**Arm rehabilitation exoskeleton, right arm**

**Who and why**
- We run exercise sessions for people relearning arm movement, in clinics and at home. We build and repair our own equipment.
- We need a stand-mounted exoskeleton that records a therapist's movements and replays them from a PC.
- Users sit. They can hold their arm up, but need guidance and short help.

**Movement**
- Driven: shoulder abduction 0 to 80°, flexion to 160°, extension to 45°, elbow 0 to 120°.
- Upper arm and forearm must be able to rotate 65° each way.
- 60°/s at each driven joint, unworn.
- Lifts 4 kg at the upper arm plus 2 kg at the wrist for a few seconds, at every size setting.
- 30-minute sessions in which the user carries the arm.

**Fit**
- Shoulder height 850 to 1100 mm above the floor.
- Shoulder to elbow 290 to 330 mm; elbow to wrist strap 210 to 250 mm.
- Upper arm up to 90 mm across, forearm up to 80 mm.
- Ordinary chairs and wheelchairs: nothing over 10 mm thick under their feet, nothing over 45 mm high between them.

**Safety**
- A stop for the free hand cuts all drives. Nothing restarts by itself.
- Joints stay within their range if the control fails.
- After a stop, a loaded arm sinks no faster than 100°/s at any joint.
- Bare, the machine withstands a 50 N push at shoulder height.

**Limits**
- 35 kg in all; no carried piece over 25 kg.
- Stand within 950 x 850 mm of floor.
- Our standard 18.5 V medical desktop supply; drives peak at 144 W together.
- Indoors, dry.

**Volume and cost**
- 10 a year.
- Aim: €6,000 a machine for parts and material, at most €2,000 of one-time outlay.

## Design

**What the shoulder has to lift**

The hardest pose is the arm held out level with both lengths at their longest. I give the upper arm 280 to 340 mm and the wrist strap 206 to 256 mm from the elbow, in steps of 10 mm, so both size ranges are covered. Fully out, the upper cuff sits 0.21 m from the shoulder and the wrist 0.60 m. The arm then asks 4 × 9.81 × 0.21 + 2 × 9.81 × 0.60 = 20 N m. I estimate the linkage's own weight at 2.6 N m with the lengths in and 3.3 out. That makes about 23 N m.

The drives may take 144 W, which is three servos of 18.5 V and 2.6 A. A driven arm rotation would need a fourth, so both rotations stay passive and follow the wearer. The servo I can buy complete with driver and bus stalls at 5.3 N m and turns at 384°/s. Driven directly, it fails at the shoulder by a factor of four. A balance spring sized for the arm would throw the empty linkage upward, and arms differ. So I gear both shoulder axes. At 0.9 efficiency 4:1 gives 19 N m, too little. 6:1 gives 64°/s free and about 57 with the linkage's weight on it, too slow. 5:1 gives 23.9 N m and 77°/s.

The stage is a planetary one: sun 12 teeth, three planets of 18, fixed ring gear of 48, module 0.7. At stall each mesh at the sun carries 5.3 / 3 / 0.0042 = 420 N, so sun and planets are hobbed and case-hardened. The sun stands loose in a toothed socket on the servo's horn and centres itself between the planets.

With 5:1, flexion's 230° become 1150° at the horn, beyond the servo's own potentiometer. I take that one out and wire a potentiometer at the joint to its pads. Teeth on the carrier's rim turn it 66:54, so flexion uses 281° of a 330° track.

**Three axes through one shoulder**

The two driven shoulder axes and the upper arm's rotation must meet in the shoulder's centre, or the machine drags on the joint. Abduction therefore comes from behind, flexion from the side, and a curved link of 44 x 24 mm joins them round the back of the shoulder. Rotation needs a bearing round the limb. A closed ring would have to be threaded over the hand, so I use rings of a little over half a turn, 100 mm inside at the upper arm and 94 at the forearm. Each is three nested arcs that enclose a channel. A hooked slider with an 88 mm long head runs in it on PTFE tape and carries the next link. The long head keeps it from cocking.

The servos should turn the arm, not carry it. At abduction a 15 mm steel shaft runs in two 6002 bearings, 20.5 mm apart. With the arm stretched forward the load gives about 35 N m at the front bearing, so 35 / 0.0205 = 1.7 kN on the rear one, and roughly 2 kN with the linkage's weight. The static rating is 2.85 kN. At flexion and elbow a crossed roller ring, 30 x 41 x 5, takes the tilt, 23 N m at worst at the shoulder. I expect a static rating near 35 N m and still have to confirm it.

All driven joints have solid stops, independent of the controller: two claws in closed grooves for abduction, and a tab inside the joint for flexion and for the elbow. They lie covered, so no finger gets between them.

**Links for ten machines a year**

Thirty-one shapes make up links, boxes, rings, carriage and the rods' fittings. Moulds would use up the one-time outlay on the first few, and milling them all in aluminium means several set-ups each, which the €6,000 aim does not bear. I print them in ABS. Aluminium would be far stiffer; whether ABS is stiff enough stays open.

Printing asks for layers that follow the bending. The main links, from hub to elbow, are solid and lie on the bed so that, where the shape allows, the main load runs along the layers. The upper tongue is the clearest case: 30 x 13 mm, bent flatwise by 13.5 N m at the sleeve's mouth when drawn out. With a 4.5 mm hole and its rounded corners it has about 650 mm³ of section, so 21 MPa from the arm alone. I count on 35 MPa along the layers and 18 across. Bearing seats are printed a little small and bored. Sockets have small round ribs that crush to a firm fit, so that a bolt does not become a pivot.

Metal goes where plastic would creep or shear: shaft, carriers and ring gears in 42CrMo4, turned, milled and broached, and a hexagonal aluminium core that spreads the key's load in the printed hub.

**A stand that uses the chair**

A base wholly behind the chair would need its own ballast against the arm reaching forward. I run a T of 8 mm plate under the seat instead, 850 x 760 mm, and the chair's front legs stand on its head. A 50 x 30 beam stiffens the stem; its top is 38 mm above the floor.

Bare, the weakest direction is over the line from the T's tail to its head. The plate weighs 19.2 kg with its centre 0.38 m inside that line: 19.2 × 9.81 × 0.38 / 1.13 = 63 N at full height. Forward, the plate gives 43 N m and the steel behind it at least 32, so about 66 N.

For height, the carriage slides on two 10 mm rods, 88 mm apart, through 172 mm. That falls short of the 250 mm asked. Longer rods would bend more, so the 35 mm column steps up in its post by another 120 mm. A clamp collar carries the carriage while its thumb screw is loose. A steel brace ties the rod tops to the column.

**Stop, leads and assembly**

The pendant opens the coils of two relays with their contacts in series. They hold themselves, so only the reset button starts the drives again. When they drop, 0.47 ohms are to lie across the servos and brake them; the model's circuit doesn't have them yet. A dead short would brake a little harder, but the relay contacts would then close on charged capacitors with nothing to limit the current. Each servo has its own fused lead. The leads of the two servos on the arm run outside the links in two spiral-wrapped loops, long enough for the joint ranges. They are laid in with their plugs on, and slit sleeves snap over them, so one lead can be changed alone. Changing a geared servo also means resoldering the three wires of its joint's potentiometer.

Base and column are welded first, then rods, carriage and top frame go on. The spindle is pressed together on the bench, so no press force reaches a servo. Hub, curved link, shoulder box, sleeve, upper ring, elbow box, forearm ring and wrist follow outward, all with screws that come out again. The column lifts out of its post for transport.

**Check against the brief**

Not yet in the model that follows: the elbow's gear stage, the room for extension, the stronger shoulder box and notches, and the 0.47 ohms that brake the servos. All four hold up its release.

- Abduction 0 to 90°, flexion to 180°, elbow 0 to 135°, rotations 75° each way, against 80, 160, 120 and 65 asked: met.
- Extension 45°: the joint reaches 50°, but with the elbow nearly straight the forearm meets the foot of the rods at about 38°, or 33° drawn out. It needs 30° of abduction or a bent elbow. Drawn out, with the upper arm turned near its stop, the elbow box also meets the carriage in full extension. Missed with the arm straight at the side. Only the controller keeps the arm out of there. The rods must end higher, with more column steps instead, and the tower stand further back, until the arm clears both up to a flexion stop just past 45°, since the controller's limit lies inside it; how far has to be worked out. Each 0.1 m back adds 6 × 9.81 × 0.1 = 5.9 N m to the 35 at the front bearing, so spindle and curved link must be checked for it.
- Speed: about 66°/s at the shoulder with the linkage drawn out, more at the elbow. If the elbow's stage and the notches use up their 0.6 N m, 77 × (1 − 3.9 / 23.9) = 64°/s is left. To be tested, since the linkage's weight is estimated.
- Record and replay: to be tested. The rotations have no sensors, so only the driven joints are recorded, and the therapist must turn the servos' gears backwards, through a further 5:1 at the shoulder and, once it is geared, at the elbow. The force this takes has to be measured before release; if it is too much, a force-sensing handle must steer the servos. Whether a record without the rotations is enough is still to be asked of the buyer.
- Lifting, shoulder: 23 of 23.9 N m. To be tested: it is for seconds only, with next to no margin, and the gears' efficiency is assumed. If it falls short, ratio and linkage weight must be worked out anew, with 60°/s kept.
- Lifting, elbow: 2 × 9.81 × 0.206 plus 0.4 is 4.4 of 5.3 N m with the forearm in, but 5.5 fully out. Missed at the longest setting. The elbow must get the shoulder's 5:1 stage and joint potentiometer, for 23.9 N m, which its stop must bear. Each 100 g there costs the shoulder 0.33 N m, and about 0.6 is left for this stage and the stronger notches together.
- Sessions: lasting torque, taken as a fifth of stall, is 4.8 N m at the shoulder against 3.3, or up to 3.9 with the added weight, and 1.06 at the elbow, 4.8 once geared, against 0.5. Met while the user carries the arm.
- Shoulder height 837 to 1129 mm for 850 to 1100, upper arm 280 to 340 for 290 to 330, wrist strap 206 to 256 for 210 to 250, cuffs of 100 for 90 and, inside the strap, 91 for 80 mm: met.
- Chair: 8 mm of 10 under its feet, 38 mm of 45 between them. Met.
- Stop, restart and joint stops: provided for, to be tested. Whether the printed claws of abduction bear the drive's 23.9 N m when hit at full speed has to be worked out first.
- Sinking after a stop: with 2.2 ohms across the servos I estimate 90°/s at the shoulder with the lengths in and 110 out, which is too fast. The motor's own resistance is 18.5 / 2.6 = 7.1 ohms, so the 0.47 ohms, once fitted, bring this to 90 × 7.57 / 9.3 = 73°/s in and 110 × 7.57 / 9.3 = 90 out, to be tested. The loaded elbow falls far faster. Missed. There is no holding brake, so the machine is only for people who can hold the arm up. Geared, the elbow sinks far slower than the shoulder, with 5.5 N m on it against 23.
- Push: 63 N against 50. Met.
- Mass about 28.5 kg of 35; base with post 22.5 kg of 25; floor 850 x 760 mm, within 950 x 850. Met.
- Supply 18.5 V, drives 144 W, dry rooms: met.
- Cost: not costed. Printed links and passive rings serve it; the elbow's gear stage and the milled part add to it. Neither the €6,000 a machine nor the €2,000 of one-time outlay is shown: quotes are needed, above all for hobs and broaches, which 25° teeth of module 0.7 need specially made.

The weak spot is stiffness. Under full load, stretched sideways, I estimate that the wrist drops by up to 0.3 m, and about 5 mm of lost motion remains there. The buyer hasn't said yet whether that will do; if not, curved link and upper tongue must be aluminium, and the shoulder's torque worked out with their weight. Stresses at notches come near the ABS limits, and at the rim of one insert in the shoulder box I expect them above the limit across the layers. So the load is for short lifts, and a proof load comes first. The part round that insert must be milled in aluminium and the other notches get more section, since a break drops the arm; the added weight has to be worked out.

design.py (build123d, millimetres) builds the pieces and their assembly, and ends with product, the parts list, where each made piece names the folder of its shop programs. Its other words: bodies: what moves as one, the first standing still; joins: how the copies of a body hold; joints: a tree, each at 0 in the pose drawn; after: joints that move first; holds_by: the pair that keeps a setting, or hand, or load; flexible: thin and springy; stops: copies that meet at the end of a range; couples: gears, screws, belts and cables; cables: drawn only; order: each copy with the way it comes from, and how far; show: about six seconds of the product at work; comes_out: pulls right out; carries: the load of its use; yearly: how many are made in a year; spec: the ratings, loads, sizes and flows of such a product; drives: what moves each axis; tools: tool points with their payload. Part 1 of 4:

FILE: design.py
"""Stand-mounted exoskeleton for a right arm: three servo axes, two passive rings, a height set by hand, printed ABS links."""

from math import acos, asin, atan2, cos, degrees, radians, sin, sqrt, tan

from build123d import *


# Axes. x is forward, y the patient's left; the three shoulder axes meet at (0, 0, SHOULDER_Z).
SHOULDER_Z = 1000
TOWER_X = -310
UPPER_ARM = 280
ABDUCTION, FLEXION, ARM_TURN, ELBOW, FOREARM_TURN = 6, 81, 19, 20, 85
ABDUCTION_RANGE, FLEXION_RANGE, ELBOW_RANGE, RING_SWING = (0, 90), (-50, 180), (0, 135), 75

# Fits of printed pieces, a side, ISO 273 clearance holes, pitches and broken edges
SEAT, SLIDE, RUN, LEAD = 0.2, 0.3, 0.4, 0.6
CLEAR = {2.5: 2.9, 3: 3.4, 4: 4.5, 5: 5.5, 6: 6.6, 8: 9}
PITCHES = {2.5: 0.45, 4: 0.7, 5: 0.8, 6: 1, 7: 0.75, 8: 1.25}
PILOT, CORE_EXTRA, EDGE, FINE_EDGE, BLEND = 2.4, 3, 0.5, 0.3, 1.5
FIT_RIB, GUIDE_RIB, CRUSH_R = 0.2, 0.1, 1  # round ribs in the sockets, which crush to a firm fit on a tenon and wear in to a close slide on a tongue

# Bus servo, 61.1 x 40.2 x 41, with its output along +y from the case's face at y = 0
SERVO_FRONT, SERVO_REAR, SERVO_W, SERVO_T = 13, -48.1, 40.2, 41
CORE_REAR, CORE_W, BULGE, FLANGE_T = -42.3, 29, 3.5, 6
SERVO_SCREWS = [(4, 17.3), (4, -17.3), (-45.3, 11), (-45.3, -11)]
SERVO_SPARES = [(-18, 17.3), (-18, -17.3)]
HORN_D, HORN_GAP, HORN_FACE, HORN_PCD, HORN_HOLES, HORN_PILOT = 28, 0.5, 4, 22, 8, 10
SOCKET_X, SOCKET_Z, PLUG_W, PLUG_T, PLUG_L, PLUG_IN = -30, 17.3, 12.4, 3.8, 8, 5
SERVO_STALL, SERVO_SPEED, SERVO_AMPS, VOLTS, SUPPLY_AMPS = 5.3, 384, 2.6, 18.5, 8.1

# Servo boxes at shoulder and elbow, in the servo's coordinates
BOX_H, BOX_OUT, BOX_IN, BOX_REAR, BOX_WALL = 54, -43, -1, -63, 3
COVER_REAR, COVER_FRONT, COVER_FLANGE, COVER_EYE = -52, 18, 3.4, 10.5
COVER_SINK, COVER_SINK_D, COVER_PIN = 1.5, 5.2, 2
BOX_SCREW_X, BOX_SCREW_Y = (13, -48), (-28.5, -12.5)
INLET, OUTLET = (-55, -15), (-25, 15)
SLEEVE_D, SLEEVE_L, SLEEVE_SLIT = 17, 10, 3.8
SPIGOT_D, SLEEVE_BORE, SLEEVE_HINGE, BARB, BARB_L, BARB_W = 11, 7.4, 1.3, 0.5, 1.6, 5
CHAMBER_REAR, CHAMBER_H, PLUG_WAY = -59.5, 44, (13.2, 4.4)
SHOULDER_SOCKET, SHOULDER_SOCKET_W, SHOULDER_BOLT = -93, 31.6, -83
ELBOW_SOCKET, ELBOW_SOCKET_Y, ELBOW_BOLT = -81, (-17, 4), -72

# Joint bearing and end stops between each box and its link
JOINT_D, JOINT_OD, JOINT_W, JOINT_SHOULDERS, JOINT_RINGS = 30, 41, 5, (32.5, 36.8), (33.6, 36)  # crossed roller ring RAU3005
JOINT_WASHER, JOINT_FLANGE, JOINT_BORE, JOINT_PINCH = 1, 4, 11, 0.05
TAB_R, TAB_W, TAB_ROOT, TAB_LIFT = 19.3, 8, 1.1, 0.3
STOP_T, STOP_HALF, STOP_R, STOP_BORE, STOP_INSERT = 2.5, 24, 8, 34.4, 6
BLOCK_Y, BLOCK_FLOOR = 0.25, 1.5

# Planetary stage, 5:1, behind the abduction and the flexion servo: sun on the horn, ring gear fixed, three planets on the carrier; y as in the servo
MODULE, PRESSURE_ANGLE, BACKLASH, DEDENDUM, STAGE_EFFICIENCY = 0.7, 25, 0.04, 1.25, 0.9  # at 25 degrees the sun's 12 teeth are not undercut
SUN_TEETH, PLANET_TEETH, PLANETS = 12, 18, 3
SUN_Y, SUN_L, SUN_ROOM, SUN_FLOOR = 5.8, 11.4, 11, 17.5
SUN_FLANGE_D, SUN_FLANGE_T, SUN_BOSS_D, SUN_BOSS_L, SUN_PILOT, SUN_SPLINE = 27, 1.5, 14, 5.4, HORN_PILOT + 0.05, (7.5, 10)
PLANET_W, PLANET_BORE, PLANET_ROOM, PLANET_SLOT = 6.3, 4.03, 6.6, 15
PIN_D, PIN_L, PIN_SEAT, PIN_SLIP = 4, 12, 3.98, 4.02  # ISO 8734, hardened and ground
CARRIER_D, CARRIER_SCREW_R, WEB_Y, WEB_HOLE = 31.8, 11.5, 7.4, 15
ANNULUS_D, ANNULUS_BORE, ANNULUS_W = 39, 32.5, 6.3
CUP_Y, CUP_STEP, CUP_BORES, CUP_WEB, CARRIER_RECESS = 3.3, 4.4, (28.8, 27.8), 3.5, (30.1, 1)  # flexion: the cup is the carrier's rear half
CARRIER_DISC, SPOKE_W, SPOKE_H, CARRIER_SCREW, CARRIER_TAB, MILL_R = 2.5, 8, 5, 4, 10, 2.5
COLLAR_D, COLLAR_H, ANNULUS_RELIEF, STOP_LUG_BORE, SLEEVE_RECESS, SLEEVE_FLOOR, CARRIER_WASHER = 43.6, 1.2, 0.8, 35.8, 40, 11, (32, 1.5)
PLATE_T, PLATE_SCREW, PLATE_TAP, ANNULUS_EAR = 2.5, 2.5, 6.5, (24, 36, 8)  # abduction: a plate is the carrier's rear half; the ears' radius, angle and width

# Potentiometer of each geared joint, turned by teeth on the carrier's rim
SENSOR_MODULE, RIM_TEETH, SENSOR_TEETH, SENSOR_BACKLASH = 0.5, 66, 54, 0.08
SENSOR_SIZE, SENSOR_SHAFT, SENSOR_GRIP, SENSOR_WHEEL_W, SENSOR_HUB = (11, 3.5), 3, 0.06, 2, (7, 2)
SENSOR_WELL, SENSOR_WAY, SENSOR_WIRE, SENSOR_WIRE_PITCH = 29, (3, 17.5), 0.8, 0.9

# Curved link and hub
LINK_H, LINK_STEP, LINK_REAR, LINK_BEND = 44, 3.5, -240, 55
LINK_T, LINK_TENON_T, LINK_TENON_H, LINK_TENON_R, LINK_TENON_STEP, LINK_TIP = 24, 18, 34, 5, 1, 2
LINK_FRONT, LINK_END, LINK_SCREWS, LINK_SINK = -63, -22, (-113, -173), (4.6, 1.8)
HUB_X, HUB_T, HUB_D, HUB_H, HUB_MOUTH, HUB_BOLT = 63, 39, 56, 52, -56, -42
HUB_FLOOR, HUB_FLATS, HUB_RECESS, HUB_RECESS_D, HUB_WASHER = 2, 32, 6, 22, 3

# Telescopes
TUBE_H, TUBE_T = 43, 18
TONGUE_H, UPPER_TONGUE_T, FORE_TONGUE_T = 33, 13, 8
TENON_H, PITCH = 27, 10
UPPER_TONGUE_H, UPPER_TONGUE_R = 30, 5
CHEEK_T, CHEEK_BORE = 4, 8.5  # bevelled cheek on the upper sleeve's inner side
ARM_Y = -64
HORN_RECESS, HORN_SEAT, HORN_WASHER = 7, 1, 1.5
UPPER_SLEEVE, UPPER_ROOT, UPPER_LOCK, UPPER_STEPS = 110, 22, 96, 6
FORE_Y, FORE_SLEEVE, FORE_LOCK, FORE_STEPS = -64, (91, 178), 167, 5
FORE_POST, FORE_POST_Y, FORE_BOLT, FORE_GRIP, FORE_TONGUE = 120, -98, 106, 17, (95, 208)
BRACKET_H, BRACKET_FRONT, BRACKET_NOSE = 38, 40, 35
POST_SINK = 0.5

# Half rings; angles run about the limb, downward from its outer side
RING_DEPTH, RING_WALL, RING_BAND = 30, 7, 6
RING_PLATE, RING_WEB, RING_FRONT = 5, 2.4, 4  # channel for the slider
LUG_H, LUG_Y, LUG_WALL = 33, -73, 2.3
UPPER_RING = dict(x=134, w=32, slot=9, inside=50, middle=0, half=94, lug=UPPER_SLEEVE + 1, lug_t=21.5, tenon_t=15.5, bolt=119, slider=-92.5, slider_t=13)
FORE_RING = dict(x=59, w=26, slot=7, inside=47, middle=74, half=97, lug=BRACKET_FRONT + 1, lug_t=14, tenon_t=9, bolt=48, slider=-88, slider_t=10)
RIB_H, RIB_TOP, RIB_ANGLE = 10, 9, 70  # rib behind the upper ring
STOP_RISE, TOOTH_ANGLE = 10, 14
HEAD_H, HEAD_TIP, TOOTH_T, TAPE_T, GLIDE = 88, 2, 5, 0.5, 0.15  # the slider's head, its stop tooth, its PTFE tape and the play a side
WALL_SCREWS, BAND_SCREWS, RING_PILOT = (-54, -22, 22, 54), (-56, -20, 20, 56), 8.8
STOP_BOSS, STOP_NOTCH = 9, 5.5
BAND_NOTCH, BAND_NOTCH_ANGLE = 4, 12
SLIDER_H = 36

# Wrist tray and straps
TRAY_X, TRAY_W, TRAY_WALL, EAR_FRONT, EAR_TOP, EAR_R = (192, 242), 58, 5, 232, -28, 10
EAR_SLOT, STRAP_BOLT = (211, -51.5, 22, 3), (206, -37)
STRAP_W, STRAP_T, STRAP_LEAN, WRIST_Y = 20, 1.5, 20, -22
PAD = (22, 36, 3)

# Tower, from the middle of the rods at the height of the abduction axis
ROD_D, ROD_Y, ROD_TOP, ROD_SHOULDER, ROD_TIP, ROD_THREAD, ROD_TAP = 10, 44, 60, -318, -349, 25, 13
ROD_STUD, ROD_SCREW = 8, 4  # M8 below, M4 on top
FRAME_Z, FRAME_T, FRAME_REAR, FRAME_BAR, FRAME_BOSS_Z = 55, 14, -66, 16, 34
BAR_T, BAR_W, BAR_BOSS_D, BAR_BOSS_Z, BAR_PAD, BAR_BOLT = 6, 22, 20, -294, (-32, 12, 30), -22
BAR_RIB, STUD_CAP = (-17.5, 4), (10.5, 7)
CLAMP_X, CLAMP_T = (-41, 13), 6
SOCKET_D, SOCKET_BORE, SOCKET_HOLE, SOCKET_FOOT, SOCKET_RIM = 15, 10.05, 8.2, 20, 1.5
CASE_TOP, CASE_BOTTOM, CASE_FRONT, CASE_REAR, CASE_W, CASE_WALL, CASE_R = 25, -120, 11, -38, 150, 3, 6
RETURN_Y, RETURN_Z = 57, -52
TOP_T, BOTTOM_T, BOSS_D, TOP_BOSS = 10, 14, 21, 14
BUSH_D, BUSH_L = 12, 20  # ISO 3547 bush 10 x 12 x 20
COVER_SCREW_Y = (-60, 18)
LOCK_D, LOCK_L, LOCK_KNOB, LOCK_NUT, LOCK_NUT_X = 6, 40, 24, (10, 5.2), -20  # DIN 464 screw, DIN 557 nut
REST_D, REST_T, REST_SLIT, REST_SCREW, REST_HEAD = 26, 11, 1.5, 8.5, 4  # slit clamp collar 10 x 26 x 11 with its M4 screw
LEAD_X, LEAD_Y, LEAD_D, RELIEF_D = -22, (-37, -13, 64), 4.5, 10
EYE, EYE_WAY, WRAP_D, CORE_D = (-9, -62.5, -4), (0.8, 0, -0.6), 11, 3.4
EYE_D, EYE_T, EYE_TAB, GROMMET_D, GROMMET_LIP, TIE_W = 18, 4, 30, 13.5, 1.5, 2.5
RESET_BUTTON, RESET_D, RESET_GRIP = (58, 0), 7, 4
BOARD_AT, BOARD_SIZE, BOARD_T = (-13, 0, -76), (112, 40), 1.6  # it faces the rear
BOARD_HOLES = [(u, v) for u in (-26, 26) for v in (3, -16)]
BOARD_PORTS = dict(elbow=49, shoulder=35, abduction=16, stop=-37, reset=-48)
NAME_Y, NAME_Z, NAME_BASE, NAME_RIB, NAME_SCREWS = 62, (-12, 112), (56, 24), (28, 14), (55, 66)

# Abduction drive inside the carriage
HOUSING_W, HOUSING_WALL, HOUSING_SIDE, HOUSING_REAR, HOUSING_STEP = 62, 6, 10.4, -33, (-9, -44)
HOUSING_SCREW_Y, HOUSING_SCREW_X, NOSE_SCREW_Z = 26, (-4, -24), (8, -38)
KEEL_H, KEEL_SCREW_Y = 16, 11
NOSE_D, NOSE_FLANGE, NOSE_Z, NOSE_LAND, CAP_T, CAP_PCD = 44, 6, (-52, 23), 28, 2, 38
NOSE_RIB, CUP_D, CUP_FLOOR, CUP_GAP, KEY_WAY = 42, 62, 3, 1, 5
CLAW_L, CLAW_ANGLE = 8.6, 40  # two claws on the hub, which run in closed grooves of the nose's cup
DOWEL_D, DOWEL_SEAT, DOWEL_SLIP, DOWEL_L, DOWEL_OUT, DOWEL_DEPTH, DOWEL_Z = 4, 3.95, 4.1, 10, 4, 4.8, -15  # ISO 2338, shut in between two reamed blind holes
BEARING_D, BEARING_OD, BEARING_W, BEARING_X, BEARING_GRIP = 15, 32, 9, (28.5, 49), 0.06  # 6002
SHAFT_FLANGE, SHAFT_SHOULDER, FLANGE_ROOM, SPACER_D, SPACER_BORE, SHAFT_TAP = 3, 19, 33, 20, 15.1, 17
SHAFT_LEAD, SHAFT_SCREW, SHAFT_END_D = 0.8, 6, 14.97
KEY_W, KEY_L, KEY_X, KEY_DEPTH, KEYWAY_W, KEYWAY_TOP = 5, 20, 77, 3, 4.98, 9.8  # DIN 6885 A, tight seat P9

# Stand, behind the chair's back and under its seat: a T of plate, on whose head the chair's front legs stand, and a telescopic column
BASE_T, BASE_X, BASE_STEM, BASE_W, BASE_R = 8, (-170, 330, 680), 80, 760, 20  # from the post's axis
BEAM = dict(w=50, h=30, wall=3, r=5)
POST = dict(w=40, h=40, wall=2, r=4)
COLUMN = dict(w=35, h=35, wall=2, r=4)
BEAM_X, COLUMN_X, COLUMN_Y, COLUMN_FOOT = (-160, 400), -60, 140, -660
COLUMN_LOCK, COLUMN_PITCH, COLUMN_STEPS, COLUMN_HOLE, COLUMN_HEAD = -390, 40, 3, 8.5, 14
SHELF_Z, SHELF_T, SHELF_FRONT, SHELF_W, SHELF_R, SHELF_HOLE, SHELF_LAND, SHELF_KNEES = -321, 5, 20, 116, 6, 5, 30, (70, 90, 20)
COLUMN_CAP, COLUMN_CAP_T, BRACE_SCREW, BRACE_SCREWS = (48, 84), 8, 6, (92, COLUMN_Y)
BRACE_T, BRACE_LAND, BRACE_KNEES = 5, 14, (75, 60)
SUPPLY_AT, SUPPLY_SIZE, ADAPTER_AT, ADAPTER_SIZE = (-420, -560), (72, 175, 35), (-540, -470), (18, 48, 15)
STOP_BOX_AT, STOP_BOX_SIZE = (-130, 400), (56, 56, 44)  # put down on the floor at the patient's left

# Sizes that follow
CASE_BACK = CASE_REAR + CASE_WALL
TOP_Z, BOTTOM_Z = CASE_TOP - TOP_T, CASE_BOTTOM + BOTTOM_T
LOCK_Z, TOP_MID = CASE_BOTTOM + BOTTOM_T / 2, CASE_TOP - TOP_T / 2
SERVO_X = CASE_FRONT - HOUSING_WALL + BULGE
ANNULUS_TEETH = SUN_TEETH + 2 * PLANET_TEETH
STAGE_RATIO, ORBIT, SENSOR_X = 1 + ANNULUS_TEETH / SUN_TEETH, MODULE * (SUN_TEETH + PLANET_TEETH) / 2, -SENSOR_MODULE * (RIM_TEETH + SENSOR_TEETH) / 2
PLANET_ANGLES = [360 * k / PLANETS for k in range(PLANETS)]
PLANET_SPOTS = [(ORBIT * cos(radians(a)), ORBIT * sin(radians(a))) for a in PLANET_ANGLES]
POST_SPOTS = [(-CARRIER_SCREW_R * cos(radians(a)), -CARRIER_SCREW_R * sin(radians(a))) for a in PLANET_ANGLES]
EAR_SPOTS = [(-ANNULUS_EAR[0] * cos(radians(ANNULUS_EAR[1])), s * ANNULUS_EAR[0] * sin(radians(ANNULUS_EAR[1]))) for s in (-1, 1)]
WEB_TOPS = (WEB_Y + PLATE_T, WEB_Y + CUP_WEB)  # where the planets' room begins, at abduction and at flexion
DISC_Y = WEB_TOPS[1] + PLANET_ROOM
SLEEVE_SEAT = DISC_Y + CARRIER_DISC
SHAFT_X = SERVO_X + WEB_TOPS[0]
ANNULUS_X = SHAFT_X + RUN
SHAFT_L = HUB_X + HUB_T - HUB_RECESS - 0.5 - SHAFT_X
NOSE_END = BEARING_X[1] + BEARING_W
NOSE_SHOULDERS = (BEARING_X[0] + BEARING_W + SLIDE, BEARING_X[1])
HUB_CORE_X, HUB_CORE_L = HUB_X + HUB_FLOOR, HUB_T - HUB_FLOOR
SPACER_L, COLLAR_L = BEARING_X[1] - BEARING_X[0] - BEARING_W, HUB_CORE_X - NOSE_END
SOCKET_L, SOCKET_DEPTH = BAR_BOSS_Z - SHELF_Z, BAR_BOSS_Z - ROD_SHOULDER
COVER_H, BOX_FRONT = BOX_H - 2 * BOX_WALL - SEAT, COVER_FRONT + RUN + BOX_WALL
SERVO_MID, TIE_AT = -SERVO_T / 2, BOX_WALL + BARB_L
SIDES = (-1, 1)
RODS = [s * ROD_Y for s in SIDES]
RING_STOPS = [s * (RING_SWING + TOOTH_ANGLE) for s in SIDES]
HORN_SPOTS = [(HORN_PCD / 2 * cos(radians(360 * k / HORN_HOLES)), HORN_PCD / 2 * sin(radians(360 * k / HORN_HOLES))) for k in range(HORN_HOLES)]
DOWEL_SPOTS = [(s * HOUSING_SCREW_Y, DOWEL_Z) for s in SIDES]
CAP_SPOTS = [(CAP_PCD / 2 * cos(radians(a)), CAP_PCD / 2 * sin(radians(a))) for a in (90, 210, 330)]
BOX_SPOTS = [(x, y, s) for x in BOX_SCREW_X for y in BOX_SCREW_Y for s in SIDES]
HOUSING_SPOTS = [(x, s * HOUSING_SCREW_Y) for x in HOUSING_SCREW_X for s in SIDES]
NOSE_SPOTS = [(s * HOUSING_SCREW_Y, z) for z in NOSE_SCREW_Z for s in SIDES]
KEEL_SPOTS = [(s * KEEL_SCREW_Y, BOTTOM_Z + KEEL_H / 2) for s in SIDES]
UPRIGHT_SPOTS = [(z, x) for x, z in SERVO_SCREWS + SERVO_SPARES]
COVER_SPOTS = [(y, z) for z in (TOP_MID, LOCK_Z) for y in COVER_SCREW_Y]
BOARD_SPOTS = [(BOARD_AT[1] - u, BOARD_AT[2] + v) for u, v in BOARD_HOLES]
JOINT_Y = HORN_FACE + JOINT_WASHER
COVER_IN = JOINT_Y + JOINT_W
BOX_Y = ARM_Y - TUBE_T / 2 + HORN_SEAT - JOINT_FLANGE - COVER_IN
LINK_Y = BOX_Y + BOX_OUT + LINK_STEP
LINK_TENON_Y = LINK_Y + LINK_TENON_STEP
SENSOR_Y = (WEB_Y + SENSOR_WHEEL_W + RUN, JOINT_Y)  # the potentiometers' faces, at abduction and at flexion
STOP_INSERTS, STOP_ANGLES = [(-x, z) for x, z in SERVO_SPARES], [270 - a for a in reversed(FLEXION_RANGE)]
CUP_END, CLAW_X, CLAW_MIDDLE, CUP_BORE = HUB_X - CUP_GAP, HUB_X - CLAW_L, sum(ABDUCTION_RANGE) / 2, NOSE_D + 2 * SLIDE
FRAME_TOP, FRAME_HALF = FRAME_Z + FRAME_T, FRAME_BAR / 2 + 1
BRACE_Z, POST_TOP, POST_FOOT = FRAME_TOP - BRACE_T, SHELF_Z - SHELF_T, BASE_T + BEAM["h"] - SHOULDER_Z
POST_X = COLUMN_X + (POST["w"] - COLUMN["w"]) / 2 - POST["wall"]  # the lock bolt draws the column against the post's rear wall
COLUMN_HOLES = [COLUMN_LOCK - COLUMN_PITCH * k - COLUMN_FOOT for k in range(COLUMN_STEPS + 1)]
BRACE_SPOTS = [(COLUMN_X, y) for y in BRACE_SCREWS]

PX, NX, PY, NY, PZ, NZ = (1, 0, 0), (-1, 0, 0), (0, 1, 0), (0, -1, 0), (0, 0, 1), (0, 0, -1)
ON_BASE, HANGING = (Align.CENTER, Align.CENTER, Align.MIN), (Align.CENTER, Align.CENTER, Align.MAX)
CUT = Mode.SUBTRACT


# Sketch planes and common features

def side(y):
    """Sketch in x and z; an extrusion runs toward -y."""
    return Plane.XZ.offset(-y)


def end(x):
    """Sketch in y and z; an extrusion runs toward +x."""
    return Plane.YZ.offset(x)


def level(z):
    return Plane.XY.offset(z)


def radial(angle):
    """The half plane through the limb's axis at that angle: sketch in x and radius."""
    return Plane((0, 0, 0), x_dir=PX, z_dir=(0, sin(radians(angle)), -cos(radians(angle))))


def polar(x, r, angle):
    return (x, -r * cos(radians(angle)), -r * sin(radians(angle)))


def field(u0, u1, v0, v1, r=0, mode=Mode.ADD):
    """A rectangle between two corners of the open sketch, with corner radius r."""
    with Locations(((u0 + u1) / 2, (v0 + v1) / 2)):
        if r:
            RectangleRounded(abs(u1 - u0), abs(v1 - v0), r, mode=mode)
        else:
            Rectangle(abs(u1 - u0), abs(v1 - v0), mode=mode)


def discs(spots, d, mode=Mode.ADD):
    with Locations(*spots):
        Circle(d / 2, mode=mode)


def holes(spots, way, d, depth, mouth=0):
    """Holes that run from the spots along way; mouth is the diameter of a countersink or lead-in."""
    with Locations(*[Plane(spot, z_dir=way) for spot in spots]):
        Cylinder(d / 2, depth, align=ON_BASE, mode=CUT)
        if mouth:
            Cone(mouth / 2, d / 2, (mouth - d) / 2, align=ON_BASE, mode=CUT)


def bar_section(high, thick, corners, grow=0):
    """A rectangle, high along x; corners are the radii on its -y and its +y side."""
    section = Face.make_rect(high + 2 * grow, thick + 2 * grow)
    for s, r in zip(SIDES, corners):
        if r:
            section = section.fillet_2d(r + grow, section.vertices().sort_by(lambda v: s * v.Y)[-2:])
    return section


def mortise(spot, way, thick, high, depth, rib, up=PZ, corners=(0, 0)):
    """A rectangular socket with a lead-in; two crush ribs along its floor take up the play in its height, and press the tenon against its roof."""
    plane, flat = Plane(spot, x_dir=up, z_dir=way), thick - sum(corners)
    ribs = [Pos(rib - high / 2 - CRUSH_R, (corners[0] - corners[1]) / 2 + s * flat / 4) * Face(Wire.make_circle(CRUSH_R)) for s in SIDES]
    extrude(plane * (Pos(-rib, 0) * bar_section(high, thick, corners)).cut(*ribs), depth, dir=way, mode=CUT)
    loft([plane * bar_section(high, thick, corners, LEAD), plane.offset(LEAD + rib) * bar_section(high, thick, corners, -rib)], mode=CUT)


def tapped_hole(z, d, depth):
    """Down the z axis from the face at z: countersink, thread, and the core hole beyond it."""
    holes([(0, 0, z)], NZ, d, depth, d + 2 * FINE_EDGE)
    holes([(0, 0, z)], NZ, d - PITCHES[d], depth + CORE_EXTRA)


def insert_holes(spots, way, d, length):
    holes(spots, way, d + 1, length + 1.6, d + 1.6)


def horn_seat():
    """Seat, screw holes and head recess of a link that sits on a joint hub; a notch for the hub's tab clocks it."""
    outer, inner, seat = ARM_Y - TUBE_T / 2, ARM_Y + TUBE_T / 2, JOINT_SHOULDERS[0] + 2 * SEAT
    holes([(0, outer, 0)], PY, seat, HORN_SEAT, seat + 2 * LEAD)
    with Locations((0, outer, 0)):
        Box(TAB_R + SEAT, HORN_SEAT, TAB_W + 2 * SEAT, align=(Align.MAX, Align.MIN, Align.CENTER), mode=CUT)
    holes([(0, inner, 0)], NY, HORN_D + 1, HORN_RECESS, HORN_D + 3)
    holes([(x, outer, z) for x, z in HORN_SPOTS], PY, CLEAR[2.5], TUBE_T)


def tooth_flank(module, teeth, root, tip, backlash, pressure_angle):
    """Radius and angle from the tooth's middle, along its involute."""
    pitch, slope = module * teeth / 2, radians(pressure_angle)
    base = pitch * cos(slope)
    foot = 90 / teeth + degrees(tan(slope) - slope - backlash / (2 * pitch))
    first = max(base, root)
    radii = [first + (tip - first) * k / 4 for k in range(5)]
    return [(r, foot - degrees(tan(acos(base / r)) - acos(base / r))) for r in radii]


def toothed(module, teeth, backlash, pressure_angle=20, root=None, tip=None):
    """The outline of a spur gear with a tooth toward +x."""
    root, tip = root or module * (teeth / 2 - DEDENDUM), tip or module * (teeth / 2 + 1)
    flank = tooth_flank(module, teeth, root, tip, backlash, pressure_angle)
    (first, foot), step = flank[0], 360 / teeth

    def point(r, angle):
        return Vector(r, 0).rotate(Axis.Z, angle)

    with BuildLine() as tooth:
        for s in SIDES:
            Spline([point(r, s * a) for r, a in flank])
            if first > root:
                Line(point(root, s * foot), point(first, s * foot))
        CenterArc((0, 0), tip, -flank[-1][1], 2 * flank[-1][1])
        CenterArc((0, 0), root, foot, step - 2 * foot)
    with BuildSketch() as outline:
        make_face([edge.rotate(Axis.Z, step * k) for k in range(teeth) for edge in tooth.edges()])
    return outline.sketch


def annulus_gaps():
    """What the broach takes out of a ring gear; a tooth stands toward each planet."""
    return Rot(0, 0, 180 / ANNULUS_TEETH) * toothed(MODULE, ANNULUS_TEETH, -BACKLASH, PRESSURE_ANGLE, ANNULUS_BORE / 2, MODULE * (ANNULUS_TEETH / 2 + DEDENDUM))


def sun_socket():
    return toothed(MODULE, SUN_TEETH, -BACKLASH, PRESSURE_ANGLE, *[d / 2 for d in SUN_SPLINE])


def planet_slots():
    """Three slots, open outward; the carrier's posts stand between them."""
    with BuildSketch() as slots:
        with PolarLocations(ORBIT + CARRIER_D / 4, PLANETS):
            SlotCenterToCenter(CARRIER_D / 2, PLANET_SLOT)
    return slots.sketch


def spider(play):
    """Three spokes, which carry the torque into the upper sleeve."""
    with BuildSketch() as spokes:
        for a in PLANET_ANGLES:
            Rectangle(CARRIER_D, SPOKE_W + 2 * play, rotation=a, align=(Align.MIN, Align.CENTER))
        Circle(CARRIER_D / 2 + play, mode=Mode.INTERSECT)
        fillet(spokes.vertices().filter_by(lambda v: Vector(v).length < SPOKE_W), 2 * MILL_R - play)
    return spokes.sketch


def eared_ring(d, play):
    """The outline of the abduction ring gear; two ears take its torque."""
    reach, angle, width = ANNULUS_EAR
    with BuildSketch() as outline:
        Circle(d / 2)
        for (x, y), s in zip(EAR_SPOTS, SIDES):
            with Locations((x / 2, y / 2)):
                SlotCenterToCenter(reach, width + 2 * play, rotation=-s * angle)
        fillet(outline.vertices().filter_by(lambda v: v.X < 0 and abs(Vector(v).length - d / 2) < 0.01), MILL_R)
    return outline.sketch


def sensor_room(face):
    """In the servo's coordinates: the wheel's well up to that face, the potentiometer's pocket beyond it, and the way of its wires back to the servo."""
    (size, thick), (width, reach), half = SENSOR_SIZE, SENSOR_WAY, SENSOR_SIZE[0] / 2 + SEAT
    with BuildPart() as room:
        with BuildSketch(side(face)):
            discs([(SENSOR_X, 0)], SENSOR_WELL)
        extrude(amount=face + BULGE)
        with BuildSketch(side(face + thick)):
            field(SENSOR_X - half, SENSOR_X + half, -half, half)
        extrude(amount=thick)
        with BuildSketch(side(face + thick)):
            field(SENSOR_X - width / 2, SENSOR_X + width / 2, 0, reach)
        extrude(amount=face + thick + BULGE)
    return room.part


# Stand

def make_base_plate():
    (rear, knee, front), stem, head = BASE_X, BASE_STEM / 2, BASE_W / 2
    with BuildPart() as plate:
        with BuildSketch() as plan:
            field(rear, knee, -stem, stem)
            field(knee, front, -head, head)
            fillet(plan.vertices(), BASE_R)
        extrude(amount=BASE_T)
        chamfer(plate.faces().sort_by(Axis.Z)[-1].edges(), EDGE)
    return plate.part


def box_tube(section, length):
    w, h, wall, r = (section[key] for key in ("w", "h", "wall", "r"))
    with BuildPart() as tube:
        with BuildSketch():
            RectangleRounded(w, h, r)
            RectangleRounded(w - 2 * wall, h - 2 * wall, r - wall, mode=CUT)
        extrude(amount=length)
    return tube.part


def make_base_beam():
    return box_tube(BEAM, BEAM_X[1] - BEAM_X[0])


def make_post():
    """The lock bolt's head passes through the front wall and bears on the column."""
    tube, lock = box_tube(POST, POST_TOP - POST_FOOT), COLUMN_LOCK - POST_FOOT
    with BuildPart() as post:
        add(tube)
        holes([(POST["w"] / 2, 0, lock)], NX, COLUMN_HEAD, POST["wall"])
        holes([(-POST["w"] / 2, 0, lock)], PX, COLUMN_HOLE, POST["wall"])
    return post.part


def make_column():
    tube = box_tube(COLUMN, BRACE_Z - COLUMN_CAP_T - COLUMN_FOOT)
    with BuildPart() as column:
        add(tube)
        holes([(COLUMN["w"] / 2, 0, z) for z in COLUMN_HOLES], NX, COLUMN_HOLE, COLUMN["w"])
    return column.part


def make_shelf():
    """Carries the rods; the column passes through it and is welded on top."""
    half, (front_knee, rear_knee, waist), rear, far = SHELF_W / 2, SHELF_KNEES, COLUMN_X - SHELF_LAND, COLUMN_Y + SHELF_LAND
    with BuildPart() as shelf:
        with BuildSketch() as plan:
            Polygon((SHELF_FRONT, -half), (SHELF_FRONT, front_knee), (COLUMN_X + SHELF_LAND, far), (rear, far), (rear, rear_knee), (BAR_PAD[0], waist), (BAR_PAD[0], -half), align=None)
            fillet(plan.vertices(), SHELF_R)
            discs([(0, y) for y in RODS], CLEAR[ROD_STUD], CUT)
            discs([(BAR_BOLT, y) for y in RODS], SHELF_HOLE, CUT)
            with Locations((COLUMN_X, COLUMN_Y)):
                RectangleRounded(COLUMN["w"] + SEAT, COLUMN["h"] + SEAT, COLUMN["r"], mode=CUT)
        extrude(amount=SHELF_T)
    return shelf.part


def make_column_cap():
    w, length = COLUMN_CAP
    with BuildPart() as cap:
        with BuildSketch():
            field(COLUMN_X - w / 2, COLUMN_X + w / 2, COLUMN_Y + w / 2 - length, COLUMN_Y + w / 2, SHELF_R)
            discs(BRACE_SPOTS, BRACE_SCREW, CUT)
        extrude(amount=COLUMN_CAP_T)
    return cap.part


def make_brace():
    """Ties the tops of both rods to the column. Its screws on the column are tightened last, so that the rods stay straight."""
    (front_knee, rear_knee), near, rear, far = BRACE_KNEES, -ROD_Y - FRAME_HALF, COLUMN_X - BRACE_LAND, COLUMN_Y + BRACE_LAND
    with BuildPart() as brace:
        with BuildSketch() as plan:
            Polygon((FRAME_HALF, near), (FRAME_HALF, front_knee), (COLUMN_X + BRACE_LAND, far), (rear, far), (rear, BRACE_SCREWS[0] - BRACE_LAND), (-FRAME_HALF, rear_knee), (-FRAME_HALF, near), align=None)
            fillet(plan.vertices().filter_by(lambda v: v.Y > 0), SHELF_R)
            fillet(plan.vertices().group_by(Axis.Y)[0], BLEND)
            discs(BRACE_SPOTS, CLEAR[BRACE_SCREW], CUT)
        extrude(amount=BRACE_T)
        holes([(0, y, BRACE_T) for y in RODS], NZ, CLEAR[ROD_SCREW], BRACE_T, HEADS["sunk"][ROD_SCREW][0])
    return brace.part


# Height slide

def socket_section(play):
    foot, shank = SOCKET_FOOT / 2 + play, SOCKET_D / 2 + play
    return [(0, 0), (foot, 0), (foot, SOCKET_RIM + play), (shank, SOCKET_RIM + play + foot - shank), (shank, SOCKET_L), (0, SOCKET_L)]


def make_rod_socket():
    with BuildPart() as socket:
        with BuildSketch(Plane.XZ):  # the wide foot keeps it seated under the arm's moment
            Polygon(*socket_section(0), align=None)
        revolve(axis=Axis.Z)
        rims = socket.edges().filter_by(GeomType.CIRCLE).sort_by(Axis.Z)
        chamfer([rims[0], rims[-1]], EDGE)
        holes([(0, 0, SOCKET_L)], NZ, SOCKET_BORE, SOCKET_DEPTH, SOCKET_BORE + 2 * EDGE)
        holes([(0, 0, 0)], PZ, SOCKET_HOLE, SOCKET_L)
    return socket.part


def make_guide_rod():
    with BuildPart() as rod:
        Cylinder(ROD_D / 2, ROD_TOP - ROD_SHOULDER, align=ON_BASE)
        chamfer(rod.edges().sort_by(Axis.Z)[-1], EDGE)
        chamfer(rod.edges().sort_by(Axis.Z)[0], FINE_EDGE)
        Cylinder(ROD_STUD / 2, ROD_SHOULDER - ROD_TIP, align=HANGING)
        chamfer(rod.edges().sort_by(Axis.Z)[0], 2 * EDGE)
        tapped_hole(ROD_TOP - ROD_SHOULDER, ROD_SCREW, ROD_TAP)
    return rod.part


def make_bottom_bar():
    rear, front, pad = BAR_PAD
    with BuildPart() as bar:
        with BuildSketch():
            field(front - BAR_W, front, -ROD_Y, ROD_Y)
            for y in RODS:
                field(rear, front, y - pad / 2, y + pad / 2, 3)
        extrude(amount=BAR_T)
        with BuildSketch():
            discs([(0, y) for y in RODS], BAR_BOSS_D)
        extrude(amount=SOCKET_L)
        for y in RODS:
            with BuildSketch(side(y)):  # rib behind the boss
                Polygon((0, BAR_T), (0, SOCKET_L), (-BAR_BOSS_D / 2, SOCKET_L), (BAR_RIB[0], BAR_T), align=None)
            extrude(amount=BAR_RIB[1] / 2, both=True)
            with BuildSketch(side(y)):
                Polygon(*socket_section(SEAT), align=None)
            revolve(axis=Axis((0, y, 0), PZ), mode=CUT)
        holes([(BAR_BOLT, y, 0) for y in RODS], PZ, CLEAR[4], BAR_T)
    return bar.part


def make_clamp_plate():
    with BuildPart() as plate:
        with BuildSketch():
            field(*CLAMP_X, -BAR_PAD[2] / 2, BAR_PAD[2] / 2, 3)
            Circle(9.5, mode=CUT)
            discs([(BAR_BOLT, 0)], CLEAR[4], CUT)
        extrude(amount=CLAMP_T)
    return plate.part


def make_top_frame():
    outer, inner = ROD_Y + FRAME_HALF, ROD_Y - FRAME_HALF
    with BuildPart() as frame:
        with BuildSketch(level(FRAME_Z)) as plan:
            field(FRAME_REAR, FRAME_HALF, -outer, outer)
            field(FRAME_REAR + FRAME_BAR, -FRAME_HALF, -inner, inner, mode=CUT)
            chamfer(plan.vertices().group_by(Axis.X)[1], 6)
        extrude(amount=FRAME_T)
        with BuildSketch(level(BRACE_Z)):  # rebate for the brace
            field(-FRAME_HALF - SEAT, FRAME_HALF, -outer, outer)
        extrude(amount=BRACE_T, mode=CUT)
        with BuildSketch(level(FRAME_BOSS_Z)):
            discs([(0, y) for y in RODS], FRAME_BAR)
        extrude(amount=FRAME_Z - FRAME_BOSS_Z)
        holes([(0, y, FRAME_BOSS_Z) for y in RODS], PZ, ROD_D + 2 * SEAT, ROD_TOP - FRAME_BOSS_Z, ROD_D + 2 * (SEAT + LEAD))
        holes([(0, y, FRAME_TOP) for y in RODS], NZ, CLEAR[ROD_SCREW], FRAME_T)
    return frame.part


# Carriage

def carriage_plan():
    half = CASE_W / 2 - CASE_WALL - SEAT
    with BuildSketch() as plan:
        field(CASE_BACK, CASE_FRONT, -half, half)
        fillet(plan.vertices().group_by(Axis.X)[0], CASE_R - CASE_WALL + 0.5)
    return plan.sketch


def make_carriage_plate():
    plan, keel, pocket = carriage_plan(), HOUSING_W / 2 - HOUSING_SIDE - SEAT, LOCK_NUT[0] / 2 + SEAT
    with BuildPart() as plate:
        extrude(level(CASE_BOTTOM) * plan, BOTTOM_T)
        with BuildSketch(level(BOTTOM_Z)):
            discs([(0, y) for y in RODS], BOSS_D)
        extrude(amount=BUSH_L)
        with BuildSketch(level(BOTTOM_Z)):  # keel that stands in the servo housing
            field(HOUSING_STEP[0], CASE_FRONT - HOUSING_WALL, -keel, keel)
        extrude(amount=KEEL_H)
        chamfer(plate.faces().filter_by(Axis.Z).sort_by(Axis.Z)[-3].edges(), LEAD)
        holes([(0, y, BOTTOM_Z + BUSH_L) for y in RODS], NZ, BUSH_D + SEAT, BUSH_L, BUSH_D + SEAT + 2 * LEAD)
        holes([(0, y, CASE_BOTTOM) for y in RODS], PZ, ROD_D + 1, BOTTOM_T, ROD_D + 1 + 2 * LEAD)
        insert_holes([(CASE_FRONT - HOUSING_WALL, y, z) for y, z in KEEL_SPOTS], NX, 4, 6)
        holes([(LEAD_X, y, CASE_BOTTOM) for y in LEAD_Y], PZ, RELIEF_D, BOTTOM_T, RELIEF_D + LEAD)
        holes([(CASE_BACK, y, LOCK_Z) for y in COVER_SCREW_Y], PX, PILOT, 12)
        holes([(CASE_BACK, ROD_Y, LOCK_Z)], PX, CLEAR[LOCK_D], -CASE_BACK)  # height lock
        with BuildSketch(end(LOCK_NUT_X)):
            field(ROD_Y - pocket, ROD_Y + pocket, LOCK_Z - pocket, BOTTOM_Z)
        extrude(amount=LOCK_NUT[1] + 2 * SEAT, mode=CUT)
    return plate.part


def make_top_plate():
    plan = carriage_plan()
    with BuildPart() as plate:
        extrude(level(TOP_Z) * plan, TOP_T)
        with BuildSketch(level(TOP_Z - TOP_BOSS)):
            discs([(0, y) for y in RODS], BOSS_D)
        extrude(amount=TOP_BOSS)
        with BuildSketch(Plane(EYE, x_dir=PY, z_dir=EYE_WAY)):  # eye that holds the spiral wrap
            Circle(EYE_D / 2)
            field(-EYE_D / 2, EYE_D / 2, 0, EYE_TAB)
            Circle(GROMMET_D / 2, mode=CUT)
        extrude(amount=EYE_T / 2, both=True)
        holes([(0, y, TOP_Z - TOP_BOSS) for y in RODS], PZ, BUSH_D + SEAT, BUSH_L, BUSH_D + SEAT + 2 * LEAD)
        holes([(0, y, CASE_TOP) for y in RODS], NZ, ROD_D + 1, TOP_T)
        holes([(x, y, CASE_TOP) for x, y in HOUSING_SPOTS], NZ, CLEAR[4], TOP_T, 9)
        holes([(CASE_BACK, y, TOP_MID) for y in COVER_SCREW_Y], PX, PILOT, 12)
        holes([(CASE_BACK, y, TOP_MID) for y in NAME_SCREWS], PX, CLEAR[3], CASE_FRONT - CASE_BACK)
        holes([(CASE_BACK, y, TOP_MID) for y in NAME_SCREWS], PX, 6, 3.4)
    return plate.part


def make_carriage_cover():
    half = CASE_W / 2
    with BuildPart() as cover:
        with BuildSketch(level(CASE_BOTTOM)) as plan:
            field(CASE_REAR, CASE_FRONT, -half, half)
            fillet(plan.vertices().group_by(Axis.X)[0], CASE_R)
            field(CASE_BACK, CASE_FRONT + CASE_R, -half + CASE_WALL, half - CASE_WALL, CASE_R - CASE_WALL, CUT)
        extrude(amount=CASE_TOP - CASE_BOTTOM)
        with BuildSketch(end(CASE_FRONT - CASE_WALL)):  # front returns
            for s in SIDES:
                field(s * RETURN_Y, s * half, BOTTOM_Z + 1, RETURN_Z)
        extrude(amount=CASE_WALL)
        with BuildSketch(end(CASE_REAR)):  # the cover comes off over the height lock's knob
            discs([(ROD_Y, LOCK_Z)], LOCK_KNOB + 2)
            field(ROD_Y - LOCK_KNOB / 2 - 1, ROD_Y + LOCK_KNOB / 2 + 1, CASE_BOTTOM, LOCK_Z)
        extrude(amount=CASE_WALL, mode=CUT)
        with BuildSketch(end(CASE_REAR)):  # seat of the reset button
            discs([RESET_BUTTON], 2 * RESET_D)
        extrude(amount=RESET_GRIP)
        holes([(CASE_REAR, y, z) for y, z in COVER_SPOTS], PX, CLEAR[3], CASE_WALL)
        holes([(CASE_REAR, *RESET_BUTTON)], PX, RESET_D + SEAT, RESET_GRIP)
    return cover.part


def make_name_plate():
    (base_w, base_t), (rib_w, rib_t) = NAME_BASE, NAME_RIB
    with BuildPart() as plate:
        with BuildSketch(level(NAME_Z[0])):
            field(0, base_t, -base_w / 2, base_w / 2)
            field(base_t, base_t + rib_t, -rib_w / 2, rib_w / 2)
        extrude(amount=NAME_Z[1] - NAME_Z[0])
        insert_holes([(0, y - NAME_Y, TOP_MID) for y in NAME_SCREWS], PX, 3, 8)
    return plate.part

def make_servo_housing():
    half, wall, (step_x, step_z) = HOUSING_W / 2, CASE_FRONT - HOUSING_WALL, HOUSING_STEP
    with BuildPart() as housing:
        with BuildSketch(side(half)):
            Polygon((CASE_FRONT, TOP_Z), (HOUSING_REAR, TOP_Z), (HOUSING_REAR, step_z), (step_x, step_z), (step_x, BOTTOM_Z), (CASE_FRONT, BOTTOM_Z), align=None)
        extrude(amount=HOUSING_W)
        with BuildSketch(end(HOUSING_REAR)):
            field(-half + HOUSING_SIDE, half - HOUSING_SIDE, BOTTOM_Z, TOP_Z)
        extrude(amount=wall - HOUSING_REAR, mode=CUT)
        with BuildSketch(end(wall)):  # pocket that locates the servo's case
            field(-CORE_W / 2 - SLIDE, CORE_W / 2 + SLIDE, CORE_REAR - SLIDE, TOP_Z)
        extrude(amount=BULGE + SLIDE, mode=CUT)
        with BuildSketch(end(wall)):
            Circle((HORN_D + 1) / 2)
            field(-CORE_W / 3, CORE_W / 3, 0, TOP_Z)
        extrude(amount=HOUSING_WALL, mode=CUT)
        with BuildSketch(end(BOARD_AT[0])):  # stand-offs for the board
            discs(BOARD_SPOTS, 7)
        extrude(amount=step_x - BOARD_AT[0])
        with BuildSketch(end(wall)):  # way for the potentiometer's wires
            field(0, SENSOR_WAY[1], SENSOR_X - SENSOR_WAY[0] / 2, SENSOR_X + SENSOR_WAY[0] / 2)
        extrude(amount=HOUSING_WALL, mode=CUT)
        holes([(BOARD_AT[0], y, z) for y, z in BOARD_SPOTS], PX, PILOT, 9)
        holes([(CASE_FRONT, y, z) for y, z in UPRIGHT_SPOTS], NX, CLEAR[2.5], HOUSING_WALL)
        holes([(CASE_FRONT, y, z) for y, z in KEEL_SPOTS], NX, CLEAR[4], HOUSING_WALL)
        insert_holes([(CASE_FRONT, y, z) for y, z in NOSE_SPOTS], NX, 4, 6)
        holes([(CASE_FRONT, y, z) for y, z in DOWEL_SPOTS], NX, DOWEL_SEAT, DOWEL_L - DOWEL_OUT, DOWEL_D + LEAD)
        insert_holes([(x, y, TOP_Z) for x, y in HOUSING_SPOTS], NZ, 4, 6)
    return housing.part


def make_bearing_nose():
    seat, land, (taper, shoulder) = (BEARING_OD - BEARING_GRIP) / 2, NOSE_LAND / 2, NOSE_SHOULDERS
    floor, swing = CLAW_X - RUN, CLAW_ANGLE + ABDUCTION_RANGE[1] - ABDUCTION_RANGE[0]
    back, gear_floor = floor - CUP_FLOOR, ANNULUS_X + ANNULUS_W
    gear_seat, sensor = eared_ring(ANNULUS_D, SEAT), sensor_room(SENSOR_Y[0])
    with BuildPart() as nose:
        with BuildSketch(end(CASE_FRONT)):
            field(-HOUSING_W / 2, HOUSING_W / 2, *NOSE_Z, 4)
        extrude(amount=NOSE_FLANGE)
        with BuildSketch(end(CASE_FRONT)):
            Circle(NOSE_D / 2)
        extrude(amount=NOSE_END - CASE_FRONT)
        with BuildSketch(side(0)):  # rib that leads the arm's moment into the foot and the top of the flange
            Polygon((CASE_FRONT + NOSE_FLANGE, NOSE_Z[0]), (back, CUP_FLOOR - CUP_D / 2), (back, NOSE_D / 2), (CASE_FRONT + NOSE_FLANGE, NOSE_Z[1]), align=None)
        extrude(amount=NOSE_RIB / 2, both=True)
        with BuildSketch():  # cup round the cap; the hub's face covers it
            Polygon((back - CUP_D / 2, 0), (NOSE_END, 0), (NOSE_END, CUP_BORE / 2), (CUP_END, CUP_BORE / 2), (CUP_END, CUP_D / 2), (back, CUP_D / 2), align=None)
        revolve(axis=Axis.X)
        for a in (0, 180):  # the grooves' ends are the stops of abduction
            with BuildSketch(radial(a - swing / 2)):
                field(floor, CUP_END, CUP_BORE / 2, HUB_D / 2 + RUN)
            revolve(axis=Axis.X, revolution_arc=swing, mode=CUT)
        holes([(floor, y, z) for y, z in NOSE_SPOTS[:2]], NX, KEY_WAY, floor - CASE_FRONT - NOSE_FLANGE)  # ways for a hex key
        with BuildSketch():  # room for the shaft's flange, and the seats of two 6002 bearings; the front one, between shoulder and cap, locates the shaft
            Polygon((CASE_FRONT, 0), (NOSE_END, 0), (NOSE_END, seat + LEAD), (NOSE_END - LEAD, seat), (shoulder, seat), (shoulder, land), (taper + seat - land, land),
                    (taper, seat), (BEARING_X[0], seat), (BEARING_X[0] - EDGE, FLANGE_ROOM / 2), (CASE_FRONT, FLANGE_ROOM / 2), align=None)
        revolve(axis=Axis.X, mode=CUT)
        extrude(Plane((CASE_FRONT, 0, 0), x_dir=PZ, z_dir=PX) * gear_seat, gear_floor - CASE_FRONT, dir=PX, mode=CUT)
        holes([(CASE_FRONT, 0, 0)], PX, ANNULUS_D, 2 * LEAD, ANNULUS_D + 2 * LEAD)
        holes([(gear_floor, y, z) for z, y in EAR_SPOTS], PX, PILOT, 8)
        add(UPRIGHT * sensor, mode=CUT)
        holes([(CASE_FRONT, y, z) for y, z in UPRIGHT_SPOTS], PX, 5.6, 2)
        holes([(CASE_FRONT, y, z) for y, z in NOSE_SPOTS], PX, CLEAR[4], NOSE_FLANGE)
        holes([(CASE_FRONT, y, z) for y, z in DOWEL_SPOTS], PX, DOWEL_SLIP, DOWEL_DEPTH, DOWEL_D + LEAD)
        holes([(NOSE_END, y, z) for y, z in CAP_SPOTS], NX, 1.8, 9)
    return nose.part


def make_bearing_cap():
    with BuildPart() as cap:
        with BuildSketch():
            Circle(NOSE_D / 2)
            Circle(NOSE_LAND / 2, mode=CUT)
            discs(CAP_SPOTS, 2.5, CUT)
        extrude(amount=CAP_T)
    return cap.part


def make_sun_flange():
    """Screwed on the horn; the sun stands loose in its toothed socket, and finds its middle between the planets."""
    socket = sun_socket()
    with BuildPart() as flange:
        Cylinder(SUN_FLANGE_D / 2, SUN_FLANGE_T, align=ON_BASE)
        Cylinder(SUN_BOSS_D / 2, SUN_BOSS_L, align=ON_BASE)
        chamfer(flange.edges().sort_by(Axis.Z)[-1], FINE_EDGE)
        extrude(socket, SUN_BOSS_L, dir=PZ, mode=CUT)
        holes([(0, 0, 0)], PZ, SUN_PILOT, SUN_Y - HORN_FACE)
        holes([(x, y, 0) for x, y in HORN_SPOTS], PZ, CLEAR[2.5], SUN_FLANGE_T)
    return flange.part


def make_sun_gear():
    teeth = toothed(MODULE, SUN_TEETH, BACKLASH, PRESSURE_ANGLE)
    with BuildPart() as sun:
        extrude(teeth, SUN_L, dir=PZ)
    return sun.part


def make_planet_gear():
    teeth = toothed(MODULE, PLANET_TEETH, BACKLASH, PRESSURE_ANGLE)
    with BuildPart() as planet:
        extrude(teeth, PLANET_W, dir=PZ)
        for z, inward in ((0, PZ), (PLANET_W, NZ)):
            holes([(0, 0, z)], inward, PLANET_BORE, PLANET_W, PLANET_BORE + 2 * FINE_EDGE)
    return planet.part


def make_abduction_ring_gear():
    outline, gaps = eared_ring(ANNULUS_D, 0), annulus_gaps()
    with BuildPart() as ring:
        extrude(outline, ANNULUS_W, dir=PZ)
        extrude(gaps, ANNULUS_W, dir=PZ, mode=CUT)
        holes([(x, y, 0) for x, y in EAR_SPOTS], PZ, CLEAR[3], ANNULUS_W)
    return ring.part


def make_carrier_plate():
    """Holds the rear ends of the planets' pins; the teeth on its rim turn the potentiometer."""
    rim = toothed(SENSOR_MODULE, RIM_TEETH, SENSOR_BACKLASH)
    with BuildPart() as plate:
        extrude(rim, PLATE_T, dir=PZ)
        holes([(0, 0, 0)], PZ, WEB_HOLE, PLATE_T)
        holes([(x, y, 0) for x, y in PLANET_SPOTS], PZ, PIN_SLIP, PLATE_T)
        holes([(x, y, 0) for x, y in POST_SPOTS], PZ, CLEAR[PLATE_SCREW], PLATE_T, HEADS["sunk"][PLATE_SCREW][0])
    return plate.part


def make_sensor_wheel():
    teeth, (hub_d, hub_l) = toothed(SENSOR_MODULE, SENSOR_TEETH, SENSOR_BACKLASH), SENSOR_HUB
    with BuildPart() as wheel:
        extrude(teeth, SENSOR_WHEEL_W, dir=PZ)
        Cylinder(hub_d / 2, hub_l, align=HANGING)
        holes([(0, 0, SENSOR_WHEEL_W)], NZ, SENSOR_SHAFT - SENSOR_GRIP, SENSOR_WHEEL_W + hub_l, SENSOR_SHAFT + 2 * FINE_EDGE)
    return wheel.part


def make_drive_shaft():
    """Its head is the carrier of the abduction stage."""
    slots = planet_slots()
    with BuildPart() as shaft:
        Cylinder(CARRIER_D / 2, PLANET_ROOM + SHAFT_FLANGE, align=ON_BASE)
        Cylinder(SHAFT_SHOULDER / 2, BEARING_X[0] - SHAFT_X, align=ON_BASE)
        Cylinder(BEARING_D / 2, NOSE_END - SHAFT_X, align=ON_BASE)
        Cylinder(SHAFT_END_D / 2, SHAFT_L, align=ON_BASE)  # slides through the bearings and into the hub's core
        extrude(slots, PLANET_ROOM, dir=PZ, mode=CUT)
        holes([(0, 0, 0)], PZ, SUN_ROOM, SUN_FLOOR - WEB_TOPS[0])
        holes([(x, y, PLANET_ROOM) for x, y in PLANET_SPOTS], PZ, PIN_SEAT, BEARING_X[0] - SHAFT_X)
        holes([(x, y, 0) for x, y in POST_SPOTS], PZ, PLATE_SCREW, PLATE_TAP, PLATE_SCREW + 2 * FINE_EDGE)
        holes([(x, y, 0) for x, y in POST_SPOTS], PZ, PLATE_SCREW - PITCHES[PLATE_SCREW], PLANET_ROOM + SHAFT_FLANGE)
        chamfer(shaft.edges().sort_by(Axis.Z)[-1], SHAFT_LEAD)
        tapped_hole(SHAFT_L, SHAFT_SCREW, SHAFT_TAP)
        with BuildSketch(end(BEARING_D / 2 - KEY_DEPTH)):
            with Locations((0, KEY_X - SHAFT_X)):
                SlotOverall(KEY_L, KEYWAY_W, rotation=90)
        extrude(amount=KEY_DEPTH, mode=CUT)
    return shaft.part


def spacer(length):
    with BuildPart() as ring:
        Cylinder(SPACER_D / 2, length, align=ON_BASE)
        chamfer(ring.edges().filter_by(GeomType.CIRCLE), FINE_EDGE)
        holes([(0, 0, length)], NZ, SPACER_BORE, length, SPACER_BORE + 2 * FINE_EDGE)
    return ring.part


def make_bearing_spacer():
    return spacer(SPACER_L)


def make_hub_collar():
    return spacer(COLLAR_L)


def make_bus_board():
    with BuildPart() as board:
        with BuildSketch():
            Rectangle(*BOARD_SIZE)
            discs(BOARD_HOLES, 3.2, CUT)
        extrude(amount=BOARD_T)
    return board.part


# Shoulder link

def make_hub():
    rear = TOWER_X + HUB_X
    middle = LINK_REAR + LINK_T / 2 - rear
    with BuildPart() as hub:
        with BuildSketch(end(0)):
            Circle(HUB_D / 2)
            field(HUB_MOUTH, 0, -HUB_H / 2, HUB_H / 2)
        extrude(amount=HUB_T)
        for a in (CLAW_MIDDLE, CLAW_MIDDLE + 180):
            with BuildSketch(radial(a - CLAW_ANGLE / 2)):
                field(-CLAW_L, 0, CUP_BORE / 2 + RUN, HUB_D / 2)
            revolve(axis=Axis.X, revolution_arc=CLAW_ANGLE)
        mortise((middle, HUB_MOUTH, 0), PY, LINK_T + 2 * SEAT, LINK_H + 2 * SEAT, LINK_END - HUB_MOUTH + RUN, FIT_RIB)
        holes([(0, 0, 0)], PX, SPACER_D + 1, HUB_FLOOR)
        with BuildSketch(end(HUB_FLOOR)):
            RegularPolygon(HUB_FLATS / 2 + SEAT, 6, major_radius=False, rotation=30)
        extrude(amount=HUB_CORE_L, mode=CUT)
        chamfer(hub.faces().sort_by(Axis.X)[-1].inner_wires()[0].edges(), LEAD)
        holes([(0, HUB_BOLT, 0)], PX, CLEAR[4], HUB_T)
    return hub.part


def make_hub_core():
    """Takes the shaft, the key and the end screw's clamp, and spreads the arm's moment over the printed hub."""
    with BuildPart() as core:
        with BuildSketch():
            RegularPolygon(HUB_FLATS / 2, 6, major_radius=False)
        extrude(amount=HUB_CORE_L)
        holes([(0, 0, 0)], PZ, BEARING_D, HUB_CORE_L, BEARING_D + 2 * EDGE)
        holes([(0, 0, HUB_CORE_L)], NZ, HUB_RECESS_D, HUB_RECESS)
        with BuildSketch():
            field(0, KEYWAY_TOP, -KEY_W / 2 - 0.01, KEY_W / 2 + 0.01)
        extrude(amount=HUB_CORE_L, mode=CUT)
    return core.part


def make_curved_link():
    inner, shoulder = LINK_Y + LINK_T, SHOULDER_SOCKET - SEAT
    with BuildPart() as link:
        with BuildSketch() as plan:
            Polygon((shoulder, inner), (LINK_REAR + LINK_T, inner), (LINK_REAR + LINK_T, LINK_END), (LINK_REAR, LINK_END), (LINK_REAR, LINK_Y), (shoulder, LINK_Y), align=None)
            fillet(plan.vertices().sort_by_distance((LINK_REAR, LINK_Y, 0))[0], LINK_BEND)
            fillet(plan.vertices().sort_by_distance((LINK_REAR + LINK_T, inner, 0))[0], LINK_BEND - LINK_T)
        extrude(amount=LINK_H / 2, both=True)
        with BuildSketch(end(shoulder)):  # the tenon leaves the fork's socket thick walls and round corners
            field(LINK_TENON_Y, LINK_TENON_Y + LINK_TENON_T, -LINK_TENON_H / 2, LINK_TENON_H / 2, LINK_TENON_R + RUN)
        extrude(amount=LINK_FRONT - shoulder)
        chamfer(link.faces().sort_by(Axis.X)[-1].edges(), LINK_TIP)
        chamfer(link.faces().sort_by(Axis.Y)[-1].edges(), LEAD)
        holes([(SHOULDER_BOLT, LINK_Y, 0)], PY, CLEAR[4], LINK_T)
        holes([(x, LINK_Y, 0) for x in LINK_SCREWS], PY, *LINK_SINK)  # two sunk screws: fixing points in the link's side
        holes([(x, LINK_Y, 0) for x in LINK_SCREWS], PY, 1.8, 13)
        holes([(LINK_REAR, HUB_BOLT, 0)], PX, CLEAR[4], LINK_T)
    return link.part
